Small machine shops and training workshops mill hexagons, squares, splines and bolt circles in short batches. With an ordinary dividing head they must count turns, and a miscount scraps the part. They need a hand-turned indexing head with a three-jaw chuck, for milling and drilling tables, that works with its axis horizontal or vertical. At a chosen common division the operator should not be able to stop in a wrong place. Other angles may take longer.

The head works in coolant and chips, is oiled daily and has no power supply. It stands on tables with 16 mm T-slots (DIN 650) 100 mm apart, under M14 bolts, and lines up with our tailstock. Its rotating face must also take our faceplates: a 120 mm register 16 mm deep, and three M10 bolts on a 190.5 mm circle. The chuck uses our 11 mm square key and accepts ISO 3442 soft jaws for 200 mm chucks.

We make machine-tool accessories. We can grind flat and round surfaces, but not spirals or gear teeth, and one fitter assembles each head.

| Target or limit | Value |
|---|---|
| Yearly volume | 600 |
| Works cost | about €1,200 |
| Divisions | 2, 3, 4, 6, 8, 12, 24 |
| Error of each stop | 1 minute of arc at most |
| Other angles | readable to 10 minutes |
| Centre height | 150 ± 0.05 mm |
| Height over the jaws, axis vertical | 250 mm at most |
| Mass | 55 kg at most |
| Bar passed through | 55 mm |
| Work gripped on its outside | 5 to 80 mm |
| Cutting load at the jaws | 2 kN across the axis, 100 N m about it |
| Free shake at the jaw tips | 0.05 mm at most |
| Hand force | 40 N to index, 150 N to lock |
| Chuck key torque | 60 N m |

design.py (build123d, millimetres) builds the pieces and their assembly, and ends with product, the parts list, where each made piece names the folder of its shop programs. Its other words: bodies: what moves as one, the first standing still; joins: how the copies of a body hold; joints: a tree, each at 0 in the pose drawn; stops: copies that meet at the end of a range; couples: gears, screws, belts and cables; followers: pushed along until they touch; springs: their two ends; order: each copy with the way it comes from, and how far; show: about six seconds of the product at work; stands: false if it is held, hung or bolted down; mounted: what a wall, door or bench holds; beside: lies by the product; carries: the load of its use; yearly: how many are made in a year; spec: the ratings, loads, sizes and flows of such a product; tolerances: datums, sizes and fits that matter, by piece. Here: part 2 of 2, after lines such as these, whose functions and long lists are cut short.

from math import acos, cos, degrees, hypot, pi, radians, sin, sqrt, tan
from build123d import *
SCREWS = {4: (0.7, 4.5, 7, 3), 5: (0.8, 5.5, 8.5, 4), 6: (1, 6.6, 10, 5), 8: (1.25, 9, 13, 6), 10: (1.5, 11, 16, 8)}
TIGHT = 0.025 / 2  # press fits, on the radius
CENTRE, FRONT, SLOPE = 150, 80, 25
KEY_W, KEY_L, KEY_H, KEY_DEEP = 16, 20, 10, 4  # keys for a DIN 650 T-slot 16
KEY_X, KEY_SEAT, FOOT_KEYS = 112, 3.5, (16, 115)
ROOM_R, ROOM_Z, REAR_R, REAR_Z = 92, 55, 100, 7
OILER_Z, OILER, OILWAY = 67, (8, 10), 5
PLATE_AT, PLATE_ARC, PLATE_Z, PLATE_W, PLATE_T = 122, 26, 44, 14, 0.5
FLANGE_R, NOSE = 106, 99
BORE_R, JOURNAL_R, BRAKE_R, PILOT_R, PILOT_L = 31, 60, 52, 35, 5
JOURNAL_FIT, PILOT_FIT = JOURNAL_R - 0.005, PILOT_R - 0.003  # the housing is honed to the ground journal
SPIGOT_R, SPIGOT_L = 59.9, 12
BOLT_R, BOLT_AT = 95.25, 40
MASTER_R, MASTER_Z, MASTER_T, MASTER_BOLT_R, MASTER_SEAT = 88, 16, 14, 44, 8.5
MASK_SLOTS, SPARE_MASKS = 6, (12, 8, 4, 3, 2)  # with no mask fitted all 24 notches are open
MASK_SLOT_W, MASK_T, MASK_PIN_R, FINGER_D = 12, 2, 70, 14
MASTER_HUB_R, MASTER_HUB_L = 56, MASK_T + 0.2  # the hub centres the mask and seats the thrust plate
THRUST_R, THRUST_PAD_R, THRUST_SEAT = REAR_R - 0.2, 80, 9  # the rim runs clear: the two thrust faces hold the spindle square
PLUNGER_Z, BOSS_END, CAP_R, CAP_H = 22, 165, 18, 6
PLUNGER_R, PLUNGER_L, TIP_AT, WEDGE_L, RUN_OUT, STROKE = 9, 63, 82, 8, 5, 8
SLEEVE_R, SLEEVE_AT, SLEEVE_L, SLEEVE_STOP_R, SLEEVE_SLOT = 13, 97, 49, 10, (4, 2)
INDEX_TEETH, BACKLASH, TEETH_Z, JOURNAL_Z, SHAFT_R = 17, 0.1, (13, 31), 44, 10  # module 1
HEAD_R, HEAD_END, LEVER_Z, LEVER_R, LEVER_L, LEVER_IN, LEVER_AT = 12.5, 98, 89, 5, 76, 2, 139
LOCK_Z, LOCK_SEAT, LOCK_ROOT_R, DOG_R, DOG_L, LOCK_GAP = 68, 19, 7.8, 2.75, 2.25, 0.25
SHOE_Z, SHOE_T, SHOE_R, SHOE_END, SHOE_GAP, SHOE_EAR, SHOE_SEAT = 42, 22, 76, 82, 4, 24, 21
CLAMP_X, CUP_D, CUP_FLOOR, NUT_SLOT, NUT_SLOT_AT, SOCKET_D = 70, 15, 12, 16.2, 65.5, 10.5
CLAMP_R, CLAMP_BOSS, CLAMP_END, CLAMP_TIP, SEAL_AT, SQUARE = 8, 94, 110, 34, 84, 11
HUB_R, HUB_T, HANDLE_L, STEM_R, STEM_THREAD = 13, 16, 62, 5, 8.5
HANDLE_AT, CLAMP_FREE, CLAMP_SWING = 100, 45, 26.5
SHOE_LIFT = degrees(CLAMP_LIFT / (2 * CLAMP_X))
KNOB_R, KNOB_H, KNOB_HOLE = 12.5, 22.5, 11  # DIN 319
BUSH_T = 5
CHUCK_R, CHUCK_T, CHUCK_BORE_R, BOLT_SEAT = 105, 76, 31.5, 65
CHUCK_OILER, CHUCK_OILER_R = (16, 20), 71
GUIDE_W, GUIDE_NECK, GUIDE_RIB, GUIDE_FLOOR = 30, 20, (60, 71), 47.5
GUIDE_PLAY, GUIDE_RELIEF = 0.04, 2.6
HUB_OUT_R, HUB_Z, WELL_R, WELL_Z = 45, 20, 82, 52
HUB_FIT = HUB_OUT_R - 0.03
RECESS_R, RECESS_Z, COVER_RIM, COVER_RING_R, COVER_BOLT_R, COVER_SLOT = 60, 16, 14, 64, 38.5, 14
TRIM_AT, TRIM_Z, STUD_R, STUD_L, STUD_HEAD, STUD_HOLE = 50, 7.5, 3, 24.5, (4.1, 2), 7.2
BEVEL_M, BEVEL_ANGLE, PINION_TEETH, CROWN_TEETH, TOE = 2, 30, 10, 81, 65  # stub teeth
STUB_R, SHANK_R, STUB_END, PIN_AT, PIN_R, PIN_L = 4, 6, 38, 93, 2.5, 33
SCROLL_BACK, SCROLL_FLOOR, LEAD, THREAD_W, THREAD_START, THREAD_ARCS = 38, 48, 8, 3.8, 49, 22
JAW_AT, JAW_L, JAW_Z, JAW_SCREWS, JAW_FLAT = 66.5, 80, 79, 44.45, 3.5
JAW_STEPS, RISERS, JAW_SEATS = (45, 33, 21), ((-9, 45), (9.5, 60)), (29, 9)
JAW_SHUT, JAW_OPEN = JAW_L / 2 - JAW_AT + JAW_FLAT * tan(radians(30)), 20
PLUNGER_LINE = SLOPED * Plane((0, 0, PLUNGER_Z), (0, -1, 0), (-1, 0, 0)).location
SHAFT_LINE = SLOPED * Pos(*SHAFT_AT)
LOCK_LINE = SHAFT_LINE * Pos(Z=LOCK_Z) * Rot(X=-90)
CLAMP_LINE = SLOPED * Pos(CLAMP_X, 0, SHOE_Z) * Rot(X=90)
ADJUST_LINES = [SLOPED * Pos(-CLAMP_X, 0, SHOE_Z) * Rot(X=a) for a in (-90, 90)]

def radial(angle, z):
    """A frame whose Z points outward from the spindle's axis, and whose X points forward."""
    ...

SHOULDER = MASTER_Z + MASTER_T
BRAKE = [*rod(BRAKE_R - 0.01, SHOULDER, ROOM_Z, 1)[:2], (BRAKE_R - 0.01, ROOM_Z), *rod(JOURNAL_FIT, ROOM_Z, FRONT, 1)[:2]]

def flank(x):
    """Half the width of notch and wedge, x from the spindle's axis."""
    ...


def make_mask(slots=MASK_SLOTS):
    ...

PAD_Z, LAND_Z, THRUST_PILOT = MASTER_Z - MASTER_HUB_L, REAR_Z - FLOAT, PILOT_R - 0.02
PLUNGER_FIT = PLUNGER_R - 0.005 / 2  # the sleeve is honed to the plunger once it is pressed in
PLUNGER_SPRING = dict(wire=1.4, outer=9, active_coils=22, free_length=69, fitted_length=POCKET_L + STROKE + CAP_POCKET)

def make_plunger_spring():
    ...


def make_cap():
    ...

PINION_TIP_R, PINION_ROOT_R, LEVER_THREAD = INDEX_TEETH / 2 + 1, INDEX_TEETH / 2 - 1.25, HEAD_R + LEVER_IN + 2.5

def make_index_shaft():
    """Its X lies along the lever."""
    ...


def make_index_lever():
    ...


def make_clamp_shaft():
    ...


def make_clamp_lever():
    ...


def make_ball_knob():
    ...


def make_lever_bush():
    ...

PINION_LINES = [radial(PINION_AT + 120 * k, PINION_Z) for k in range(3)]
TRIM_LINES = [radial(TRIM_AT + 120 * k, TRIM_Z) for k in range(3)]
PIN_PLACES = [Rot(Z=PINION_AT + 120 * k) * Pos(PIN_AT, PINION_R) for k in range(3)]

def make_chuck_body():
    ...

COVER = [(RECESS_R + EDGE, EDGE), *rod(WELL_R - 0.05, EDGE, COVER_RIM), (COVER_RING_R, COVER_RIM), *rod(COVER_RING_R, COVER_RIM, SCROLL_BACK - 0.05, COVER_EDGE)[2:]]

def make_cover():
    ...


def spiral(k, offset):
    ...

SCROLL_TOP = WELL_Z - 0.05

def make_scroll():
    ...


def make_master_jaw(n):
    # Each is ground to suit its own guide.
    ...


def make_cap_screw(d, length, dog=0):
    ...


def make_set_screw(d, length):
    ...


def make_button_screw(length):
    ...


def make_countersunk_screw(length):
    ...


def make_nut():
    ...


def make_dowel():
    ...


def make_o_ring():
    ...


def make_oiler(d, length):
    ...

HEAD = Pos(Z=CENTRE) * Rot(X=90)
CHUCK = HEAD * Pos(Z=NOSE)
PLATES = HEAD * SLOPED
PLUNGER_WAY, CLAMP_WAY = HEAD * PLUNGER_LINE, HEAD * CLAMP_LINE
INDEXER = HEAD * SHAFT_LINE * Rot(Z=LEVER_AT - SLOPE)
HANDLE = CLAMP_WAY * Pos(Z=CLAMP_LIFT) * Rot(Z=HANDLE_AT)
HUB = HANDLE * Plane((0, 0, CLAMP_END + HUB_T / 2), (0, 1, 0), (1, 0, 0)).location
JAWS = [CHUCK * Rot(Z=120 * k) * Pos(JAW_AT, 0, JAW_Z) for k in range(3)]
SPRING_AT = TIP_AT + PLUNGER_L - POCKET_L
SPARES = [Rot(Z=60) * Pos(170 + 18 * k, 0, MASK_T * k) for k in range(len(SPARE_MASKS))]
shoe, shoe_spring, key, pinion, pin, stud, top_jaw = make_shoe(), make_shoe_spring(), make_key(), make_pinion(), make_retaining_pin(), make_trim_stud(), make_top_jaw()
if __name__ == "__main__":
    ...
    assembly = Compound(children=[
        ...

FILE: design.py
        PLUNGER_WAY * Pos(Z=SPRING_AT) * make_plunger_spring(),  # Plunger spring-1
        PLUNGER_WAY * Pos(Z=BOSS_END) * make_cap(),  # Cap-1
        INDEXER * make_index_shaft(),  # Index shaft-1
        INDEXER * radial(0, LEVER_Z) * make_index_lever(),  # Index lever-1
        HEAD * LOCK_LINE * Pos(Z=LOCK_ROOT_R + LOCK_GAP + 12) * make_cap_screw(8, 12, dog=DOG_L),  # Lock screw-1
        PLATES * Pos(Z=SHOE_Z) * shoe,  # Shoe-1
        PLATES * Pos(-CLAMP_X, 0, SHOE_Z) * Rot(Z=-SHOE_LIFT) * Pos(X=CLAMP_X) * Rot(X=180) * shoe,  # Shoe-2
        *[HEAD * line * Pos(Z=-CUP_FLOOR) * shoe_spring for line in (CLAMP_LINE, ADJUST_LINES[1])],  # Shoe spring
        *[HEAD * line * Pos(Z=SHOE_SEAT + 60) * make_set_screw(10, 60) for line in ADJUST_LINES],  # Adjusting screw
        CLAMP_WAY * Pos(Z=-SHOE_SEAT) * Rot(X=180) * make_nut(),  # Shoe nut-1
        HANDLE * make_clamp_shaft(),  # Clamp shaft-1
        HANDLE * Pos(Z=SEAL_AT) * make_o_ring(),  # O-ring-1
        HUB * make_clamp_lever(),  # Clamp lever-1
        HUB * Pos(Z=HANDLE_L) * make_ball_knob(),  # Ball knob-1
        HANDLE * Pos(Z=CLAMP_END + HUB_T) * make_lever_bush(),  # Lever bush-1
        HANDLE * Pos(Z=CLAMP_END + HUB_T + BUSH_T) * make_countersunk_screw(16),  # Lever screw-1
        CHUCK * make_chuck_body(),  # Chuck body-1
        CHUCK * Pos(-CHUCK_OILER_R, 0, CHUCK_T) * make_oiler(*CHUCK_OILER),  # Chuck oiler-1
        *[CHUCK * Pos(Z=BOLT_SEAT) * p * make_cap_screw(10, 80) for p in PolarLocations(BOLT_R, 3, BOLT_AT)],  # Chuck bolt
        CHUCK * make_scroll(),  # Scroll-1
        *[CHUCK * line * pinion for line in PINION_LINES],  # Pinion
        *[CHUCK * place * Pos(Z=1) * pin for place in PIN_PLACES],  # Retaining pin
        CHUCK * make_cover(),  # Cover-1
        *[CHUCK * Pos(Z=RECESS_Z) * Rot(X=180) * p * make_button_screw(14) for p in PolarLocations(COVER_BOLT_R, 3)],  # Cover screw
        *[CHUCK * line * Pos(Z=SPIGOT_R) * stud for line in TRIM_LINES],  # Trim stud
        *[CHUCK * line * Pos(Z=SPIGOT_R + STUD_L + 20) * make_set_screw(10, 20) for line in TRIM_LINES],  # Trim screw
        JAWS[0] * make_master_jaw(0),  # Master jaw A-1
        JAWS[1] * make_master_jaw(1),  # Master jaw B-1
        JAWS[2] * make_master_jaw(2),  # Master jaw C-1
        *[place * top_jaw for place in JAWS],  # Top jaw
        *[place * Pos(-JAW_SCREWS / 2, 0, JAW_SEATS[0]) * make_cap_screw(10, 40) for place in JAWS],  # Inner jaw screw
        *[place * Pos(JAW_SCREWS / 2, 0, JAW_SEATS[1]) * make_cap_screw(10, 20) for place in JAWS],  # Outer jaw screw
        SPARES[0] * make_mask(SPARE_MASKS[0]),  # Mask 12-1
        SPARES[1] * make_mask(SPARE_MASKS[1]),  # Mask 8-1
        SPARES[2] * make_mask(SPARE_MASKS[2]),  # Mask 4-1
        SPARES[3] * make_mask(SPARE_MASKS[3]),  # Mask 3-1
        SPARES[4] * make_mask(SPARE_MASKS[4]),  # Mask 2-1
        *[place * Pos(X=MASK_PIN_R) * make_dowel() for place in SPARES],  # Mask pin
    ])


def at(line, z=0):
    return list((line * Pos(Z=z)).position)


def way(line, sign=1):
    return list(Plane(line).z_dir * sign)


def copies(name, count):
    return [f"{name}-{k + 1}" for k in range(count)]


def joint(name, kind, on, line, z, **more):
    return {"name": name, "type": kind, "on": on, "moves": name, "at": at(line, z), "axis": way(line), **more}


def put(names, line, travel, sign=1):
    return {"put": [names] if isinstance(names, str) else names, "from": way(line, sign), "travel": travel}


def drawing(datums, *features):
    return {"general": "ISO 2768-mK", "datums": datums, "features": features}


def fit(point, size, **more):
    return {"at": point, "size": size, **more}


def flats(place, *points):
    return [{"at": point, "place": place} for point in points]


def guide_points(side, x, z, play):
    """On the wall of a jaw guide, and on both faces of its rib."""
    rib = side * (GUIDE_W + GUIDE_NECK) / 4
    return [x, side * (GUIDE_W / 2 - play), z + GUIDE_RIB[0] - 3], [x, rib, z + GUIDE_RIB[0] - play], [x, rib, z + GUIDE_RIB[1] + play]


IRON, CASE, C45, FREE = "cast iron", "case-hardening steel 20MnCr5", "steel C45", "free-cutting steel 11SMnPb30"
NITRIDED, BLACK = "alloy steel 42CrMo4", "blackened steel"
MADE = {"Housing": (IRON, "#cfd3d8 paint"), "Name plate": ("aluminium 5052-H32", "black paint"), "Key": (C45, "steel"), "Vernier": ("stainless steel 304", "stainless steel"),
        "Spindle": ("cast iron GJL-300", "steel"), "Master plate": (CASE, "steel"), "Mask": ("steel DC01", BLACK), "Thrust plate": (IRON, "cast iron"),
        "Sleeve": (CASE, "steel"), "Plunger": (CASE, "steel"), "Plunger spring": ("spring steel", "steel"), "Cap": (FREE, BLACK),
        "Index shaft": (C45, "steel"), "Index lever": (C45, "chrome"), "Shoe": ("ductile iron", "cast iron"), "Shoe spring": ("spring steel", "steel"),
        "Clamp shaft": (C45, BLACK), "Clamp lever": (FREE, "chrome"), "Lever bush": (FREE, BLACK),
        "Chuck body": ("cast iron GJL-300", "steel"), "Scroll": (NITRIDED, "steel"), "Pinion": (CASE, BLACK), "Retaining pin": (FREE, BLACK), "Cover": (IRON, "cast iron"),
        "Trim stud": ("brass C360", "brass"), "Master jaw A": (NITRIDED, "steel"), "Master jaw B": (NITRIDED, "steel"), "Master jaw C": (NITRIDED, "steel"), "Top jaw": (CASE, "steel"),
        **{f"Mask {slots}": ("steel DC01", BLACK) for slots in SPARE_MASKS}}
BOUGHT = {"Key screw": "ISO4762 M6x12", "Vernier screw": "ISO4762 M4x8", "Master screw": "ISO4762 M8x20", "Thrust screw": "ISO4762 M5x12", "Mask pin": "ISO2338 4x8",
          "Adjusting screw": "ISO4026 M10x60", "Shoe nut": "ISO4032 M10", "Lever screw": "ISO10642 M6x16", "Chuck bolt": "ISO4762 M10x80", "Cover screw": "ISO7380 M6x14",
          "Trim screw": "ISO4026 M10x20", "Inner jaw screw": "ISO4762 M10x40", "Outer jaw screw": "ISO4762 M10x20"}
LEVER_SCREW = {"d": 2 * LEVER_R, "pitch": SCREWS[2 * LEVER_R][0]}
THREADED = {"Index lever": {"threads": [{**LEVER_SCREW, "male": True, "from": [0, 0, -LEVER_IN], "to": [0, 0, HEAD_R]}]},
            "Index shaft": {"threads": [{**LEVER_SCREW, "male": False, "from": [HEAD_R, 0, LEVER_Z], "to": [HEAD_R - LEVER_THREAD, 0, LEVER_Z]}]}}
RACK_RATIO, BEVEL_RATIO, SCROLL_RATIO = pi * INDEX_TEETH / 360, -PINION_TEETH / CROWN_TEETH, -LEAD / 360
LEVER_SWING = STROKE / RACK_RATIO
LOCK_TURN, LOCK_OUT = [travel / SCREWS[8][0] * 360 for travel in (-LOCK_GAP, LOCK_SEAT - LOCK_ROOT_R)]
KEY_TURNS = [travel / SCROLL_RATIO / BEVEL_RATIO for travel in (JAW_SHUT, JAW_OPEN)]
MASTER_JAWS = [f"Master jaw {letter}-1" for letter in "ABC"]
SPARE_PAIRS = [(f"Mask {slots}-1", f"Mask pin-{k + 2}") for k, slots in enumerate(SPARE_MASKS)]

product = {
    "name": "Horizontal/vertical indexing head with three-jaw chuck",
    "yearly": 600,
    "pieces": {
        **{name: {"folder": name.lower().replace(" ", "_"), "material": material, "finish": finish, **THREADED.get(name, {})} for name, (material, finish) in MADE.items()},
        **{name: {"bought": size, "finish": BLACK} for name, size in BOUGHT.items()},
        "O-ring": {"bought": "ORING 12.5x2", "material": "rubber NBR"},
        "Oiler": {"bought": "press-in ball oiler 8 x 10", "material": "brass", "finish": "brass", "grams": 3},
        "Chuck oiler": {"bought": "press-in ball oiler 16 x 20", "material": "steel", "finish": BLACK, "grams": 20},
        "Ball knob": {"bought": "ball knob DIN 319, 25 with M6", "material": "steel", "finish": "steel", "grams": 60,
                      "threads": [{"male": False, "d": 6, "pitch": 1, "from": [0, 0, 0], "to": [0, 0, KNOB_HOLE - 2]}]},
        "Lock screw": {"bought": "socket head screw M8 x 12 with short dog point and nylon patch", "material": "steel", "finish": "steel", "grams": 11,
                       "threads": [{"male": True, "d": 8, "pitch": 1.25, "from": [0, 0, 0], "to": [0, 0, DOG_L - 12]}]},
    },
    "bodies": {
        "frame": ["Housing-1", "Shoe-1", "Shoe nut-1"],
        "spindle": ["Spindle-1", "Master plate-1", "Mask-1", "Mask pin-1", "Thrust plate-1", "Chuck body-1", "Chuck oiler-1", "Cover-1", *copies("Master screw", 6),
                    *[c for name in ("Thrust screw", "Chuck bolt", "Retaining pin", "Cover screw", "Trim stud", "Trim screw") for c in copies(name, 3)]],
        "index lever": ["Index shaft-1", "Index lever-1"],
        "plunger": ["Plunger-1"],
        "lock screw": ["Lock screw-1"],
        "clamp": ["Clamp shaft-1", "O-ring-1", "Clamp lever-1", "Ball knob-1", "Lever bush-1", "Lever screw-1"],
        "shoe": ["Shoe-2"],
        "scroll": ["Scroll-1"],
        **{f"pinion {k}": [f"Pinion-{k}"] for k in (1, 2, 3)},
        **{f"jaw {k}": [MASTER_JAWS[k - 1], f"Top jaw-{k}", f"Inner jaw screw-{k}", f"Outer jaw screw-{k}"] for k in (1, 2, 3)},
    },
    "joins": [["Sleeve-1", "Housing-1", "press"], ["Oiler-1", "Housing-1", "press"], ["Name plate-1", "Housing-1", "glue"], ["Mask pin-1", "Mask-1", "press"],
              ["Chuck oiler-1", "Chuck body-1", "press"], *[[pin, mask, "press"] for mask, pin in SPARE_PAIRS]],
    "joints": [
        # Between notches the clamp alone holds the spindle
        joint("spindle", "hinge", "frame", HEAD, OILER_Z, after={"index lever": LEVER_SWING}, holds_by=["Plunger-1", "Master plate-1"]),
        joint("index lever", "hinge", "frame", INDEXER, LOCK_Z, range=[0, LEVER_SWING], holds_by="hand"),  # springs back unless the lock screw is tight
        joint("plunger", "slide", "frame", PLUNGER_WAY, SPRING_AT, range=[0, STROKE]),
        joint("lock screw", "screw", "frame", HEAD * LOCK_LINE, LOCK_SEAT, pitch=SCREWS[8][0], range=[LOCK_TURN, LOCK_OUT], comes_out=True),
        joint("clamp", "screw", "frame", CLAMP_WAY, -SHOE_SEAT, pitch=SCREWS[10][0], range=[-CLAMP_FREE, CLAMP_SWING]),
        joint("shoe", "hinge", "frame", PLATES * Pos(X=-CLAMP_X), SHOE_Z, range=[-SHOE_LIFT, SHOE_LIFT]),
        joint("scroll", "hinge", "spindle", CHUCK, SCROLL_BACK),
        # Any pinion takes the key; at JAW_OPEN two teeth of each jaw still engage, and wound on the jaws come out
        joint("pinion 1", "hinge", "spindle", CHUCK * PINION_LINES[0], PIN_AT, range=KEY_TURNS),
        *[joint(f"pinion {k + 1}", "hinge", "spindle", CHUCK * PINION_LINES[k], PIN_AT) for k in (1, 2)],
        *[joint(f"jaw {k + 1}", "slide", "spindle", CHUCK * radial(120 * k, GUIDE_RIB[0]), JAW_AT, range=[JAW_SHUT, JAW_OPEN], comes_out=True) for k in range(3)],
    ],
    "stops": [
        {"joint": "plunger", "at": 0, "between": ["Plunger-1", "Master plate-1"]},
        {"joint": "plunger", "at": STROKE, "between": ["Plunger-1", "Cap-1"]},
        {"joint": "clamp", "at": CLAMP_SWING, "between": ["Ball knob-1", "Housing-1"]},
        {"joint": "shoe", "at": SHOE_LIFT, "between": ["Shoe-2", "Spindle-1"]},
        {"joint": "lock screw", "at": LOCK_TURN, "between": ["Lock screw-1", "Index shaft-1"]},
        {"joint": "pinion 1", "at": KEY_TURNS[0], "between": ["Top jaw-1", "Top jaw-2"]},
    ],
    "couples": [
        {"follows": "plunger", "drive": "index lever", "ratio": RACK_RATIO, "between": ["Plunger-1", "Index shaft-1"]},
        {"follows": "scroll", "drive": "pinion 1", "ratio": BEVEL_RATIO, "between": ["Scroll-1", "Pinion-1"]},
        *[{"follows": f"pinion {k}", "drive": "scroll", "ratio": 1 / BEVEL_RATIO, "between": [f"Pinion-{k}", "Scroll-1"]} for k in (2, 3)],
        *[{"follows": f"jaw {k + 1}", "drive": "scroll", "ratio": SCROLL_RATIO, "between": [jaw, "Scroll-1"]} for k, jaw in enumerate(MASTER_JAWS)],
    ],
    "followers": [{"joint": "shoe", "between": ["Shoe-2", "Clamp shaft-1"], "toward": -1}],
    "springs": [
        {"copy": "Plunger spring-1", "from": ["plunger", at(PLUNGER_WAY, SPRING_AT)], "to": ["frame", at(PLUNGER_WAY, SPRING_AT + PLUNGER_SPRING["fitted_length"])]},
        *[{"copy": f"Shoe spring-{k + 1}", "from": ["frame", at(HEAD * line, -CUP_FLOOR)], "to": ["shoe", at(HEAD * line, CUP_FLOOR)]}
          for k, line in enumerate((CLAMP_LINE, ADJUST_LINES[1]))],
    ],
    "order": [
        {"put": ["Housing-1"]},
        put("Sleeve-1", PLUNGER_WAY, 80),
        put("Oiler-1", HEAD * radial(90, 0), 20),
        {"group": "shoes", "steps": [{"put": ["Shoe-1"]}, put("Shoe nut-1", CLAMP_WAY, 30, -1), put(copies("Shoe spring", 2), CLAMP_WAY, 20), put("Shoe-2", CLAMP_WAY, 30)]},
        put("@shoes", HEAD, 70, -1),
        *[put(f"Adjusting screw-{k + 1}", HEAD * line, 125) for k, line in enumerate(ADJUST_LINES)],  # with light thread lock
        {"group": "clamp shaft", "steps": [{"put": ["Clamp shaft-1"]}, put("O-ring-1", CLAMP_WAY, 45)]},
        put("@clamp shaft", CLAMP_WAY, 240),
        put("Spindle-1", HEAD, 130),
        put("Master plate-1", HEAD, 40, -1),
        put(copies("Master screw", 6), HEAD, 50, -1),
        {"group": "mask", "steps": [{"put": ["Mask-1"]}, put("Mask pin-1", HEAD, 10)]},
        put("@mask", HEAD, 30, -1),
        put("Thrust plate-1", HEAD, 30, -1),
        put(copies("Thrust screw", 3), HEAD, 30, -1),
        put("Plunger-1", PLUNGER_WAY, 90),
        {"group": "index lever", "steps": [{"put": ["Index shaft-1"]}, put("Index lever-1", INDEXER * radial(0, 0), 30)]},
        put("@index lever", HEAD, 100),
        put("Lock screw-1", HEAD * LOCK_LINE, 20),
        put("Plunger spring-1", PLUNGER_WAY, 60),
        put("Cap-1", PLUNGER_WAY, 20),
        *[put(name, CLAMP_WAY, 20) for name in ("Clamp lever-1", "Lever bush-1", "Lever screw-1")],  # this screw and the knob take thread lock
        put("Ball knob-1", HUB, 20),
        put("Vernier-1", HEAD, 40),
        put(copies("Vernier screw", 2), HEAD, 40),
        put(copies("Key", 2), HEAD, 20, -1),
        put(copies("Key screw", 2), HEAD, 30, -1),
        put("Name plate-1", HEAD * radial(PLATE_AT, 0), 20),
        {"group": "chuck", "steps": [
            {"put": ["Chuck body-1"]},
            put("Chuck oiler-1", HEAD, 30),
            *[put(jaw, CHUCK * radial(120 * k, 0), 90) for k, jaw in enumerate(MASTER_JAWS)],  # wound in by the scroll, A first
            put("Scroll-1", HEAD, 60, -1),
            *[put(f"Pinion-{k + 1}", CHUCK * line, 75) for k, line in enumerate(PINION_LINES)],
            put(copies("Retaining pin", 3), HEAD, 40, -1),
            put("Cover-1", HEAD, 45, -1),
            put(copies("Cover screw", 3), HEAD, 40, -1),
            *[put(f"Trim {part}-{k + 1}", CHUCK * line, 50) for k, line in enumerate(TRIM_LINES) for part in ("stud", "screw")],
            put(copies("Top jaw", 3), HEAD, 20),
            put(copies("Inner jaw screw", 3) + copies("Outer jaw screw", 3), HEAD, 60)]},
        put("@chuck", HEAD, 60),
        put(copies("Chuck bolt", 3), HEAD, 100),
        *[step for mask, pin in SPARE_PAIRS for step in ({"group": mask, "steps": [{"put": [mask]}, put(pin, Pos(), 10)]}, put("@" + mask, Pos(), 20))],
    ],
    "show": [
        {"move": {"pinion 1": -1800}, "seconds": 1.5},
        {"move": {"index lever": LEVER_SWING}, "seconds": 0.8},
        {"move": {"spindle": -360 / MASK_SLOTS}, "seconds": 1.5},
        {"move": {"index lever": 0}, "seconds": 0.6},
        {"move": {"clamp": -CLAMP_FREE}, "seconds": 1.2},
    ],
    "stands": False,
    "mounted": ["Housing-1"],
    "beside": [copy for pair in SPARE_PAIRS for copy in pair],
    "carries": [{"on": copies("Top jaw", 3), "newtons": 300}],
    "tolerances": {
        "Housing": drawing([[60, -CENTRE, 60], [0, -110, 0]],
                           fit([JOURNAL_R, 0, FRONT - 5], [0, 0.01], position=0.05, ra=0.4), fit([0, REAR_R, REAR_Z / 2], "H8", position=0.1),
                           fit(at(PLUNGER_LINE, SLEEVE_AT + 10), "H6", d=2 * SLEEVE_R), fit(at(SHAFT_LINE, JOURNAL_Z + 10), "H7", d=2 * SHAFT_R),
                           *flats(0.006, [FLANGE_R - 10, 0, FRONT], [0, 3 - REAR_R, REAR_Z]),
                           *flats(0.01, *[p for s in (-1, 1) for p in ([KEY_X, s * KEY_W / 2, 2], [s * KEY_W / 2, 2 - CENTRE, FOOT_KEYS[0]])])),
        "Key": drawing([[8, 0, 0]], *flats(0.005, *[[0, s * (KEY_W / 2 - 0.01), KEY_H / 2] for s in (-1, 1)])),
        "Spindle": drawing([[0, FLANGE_R - 10, FRONT], [0, JOURNAL_FIT, ROOM_Z + 5]],
                           fit([0, JOURNAL_FIT, ROOM_Z + 5], [-0.006, 0.004], ra=0.4), fit([0, PILOT_FIT, SHOULDER - 3], [-0.004, 0.005], position=0.008),
                           fit([0, BRAKE[1][0], SHOE_Z], "h6"), *flats(0.005, [0, PILOT_R + 2, SHOULDER], [0, SPIGOT_R + 10, NOSE])),
        "Master plate": drawing([[0, MASTER_HUB_R, MASTER_T], [0, PILOT_R, MASTER_T / 2]], fit([0, PILOT_R, MASTER_T / 2], [0, 0.008]),
                                *flats(0.005, [0, MASTER_HUB_R - 3, -MASTER_HUB_L]),
                                *flats(0.005, *[[MASTER_R - 3, s * flank(MASTER_R - 3), MASTER_T / 2] for s in (-1, 1)])),  # and so every notch
        "Thrust plate": drawing([[MASTER_HUB_R - 3, 0, PAD_Z], [THRUST_PILOT, 0, PAD_Z + 2]], fit([THRUST_PILOT, 0, PAD_Z + 2], "h7"),
                                fit([THRUST_R, 0, REAR_Z / 2], "h8", position=0.05), *flats(0.005, [REAR_R - 5, 0, LAND_Z])),
        "Sleeve": drawing([[-SLEEVE_R - TIGHT, 0, SLEEVE_L / 2]], fit([-SLEEVE_R - TIGHT, 0, SLEEVE_L / 2], [-0.003, 0.003]),
                          fit([-PLUNGER_R, 0, SLEEVE_L / 2], [0, 0.005], ra=0.2)),
        "Plunger": drawing([[-PLUNGER_FIT, 0, PLUNGER_L / 2]], fit([-PLUNGER_FIT, 0, PLUNGER_L / 2], [-0.002, 0.003], ra=0.2),
                           *flats(0.005, *[[s * flank(TIP_AT + 3), 0, 3] for s in (-1, 1)])),
        "Shoe": drawing([[0, BRAKE_R + 5, SHOE_T / 2]], fit([0, BRAKE_R, 0], "H8")),
        "Chuck body": drawing([[0, COVER_BOLT_R, HUB_Z], [0, HUB_FIT, SCROLL_BACK + 5]], fit([0, HUB_FIT, SCROLL_BACK + 5], "js7"), *flats(0.03, [0, TOE, WELL_Z]),
                              *flats(0.008, *[p for s in (-1, 1) for p in guide_points(s, JAW_AT, 0, 0)])),  # and so every guide
        "Scroll": drawing([[0, HUB_OUT_R + 5, SCROLL_BACK], [0, HUB_OUT_R, SCROLL_BACK + 5]], fit([0, HUB_OUT_R, SCROLL_BACK + 5], "H5"),
                          *flats(0.01, list(spiral(6, 0)[1] + (0, 0, SCROLL_TOP)))),
        "Cover": drawing([[0, COVER_BOLT_R, HUB_Z]], *flats(0.025, [0, HUB_OUT_R + 5, COVER[-1][1]])),
        **{f"Master jaw {letter}": drawing([[12, 10, 0]], *flats(0.008, *[p for s in (-1, 1) for p in guide_points(s, 12, -JAW_Z, GUIDE_PLAY / 2)])) for letter in "ABC"},
    },
    "spec": {
        "size": [321, 229, 261], "grams": 51000,
        "work": [{"drive": "index lever", "by": "hand", "out": "plunger", "travel": STROKE},
                 {"drive": "pinion 1", "by": "hand", "out": "jaw 1", "travel": JAW_OPEN - JAW_SHUT}],
        "loads": [{"on": "Chuck body-1", "newtons": 2000, "way": [0, 0, -1]}, {"joint": "spindle", "newton_metres": 100}, {"joint": "pinion 1", "newton_metres": 60}],
        "mates": [["Key-1", "table key 16"], ["Key-2", "table key 16"], ["Housing-1", "key slot 16"], ["Spindle-1", "PCD 190.5"], ["Pinion-1", "square socket 11"]],
    },
}
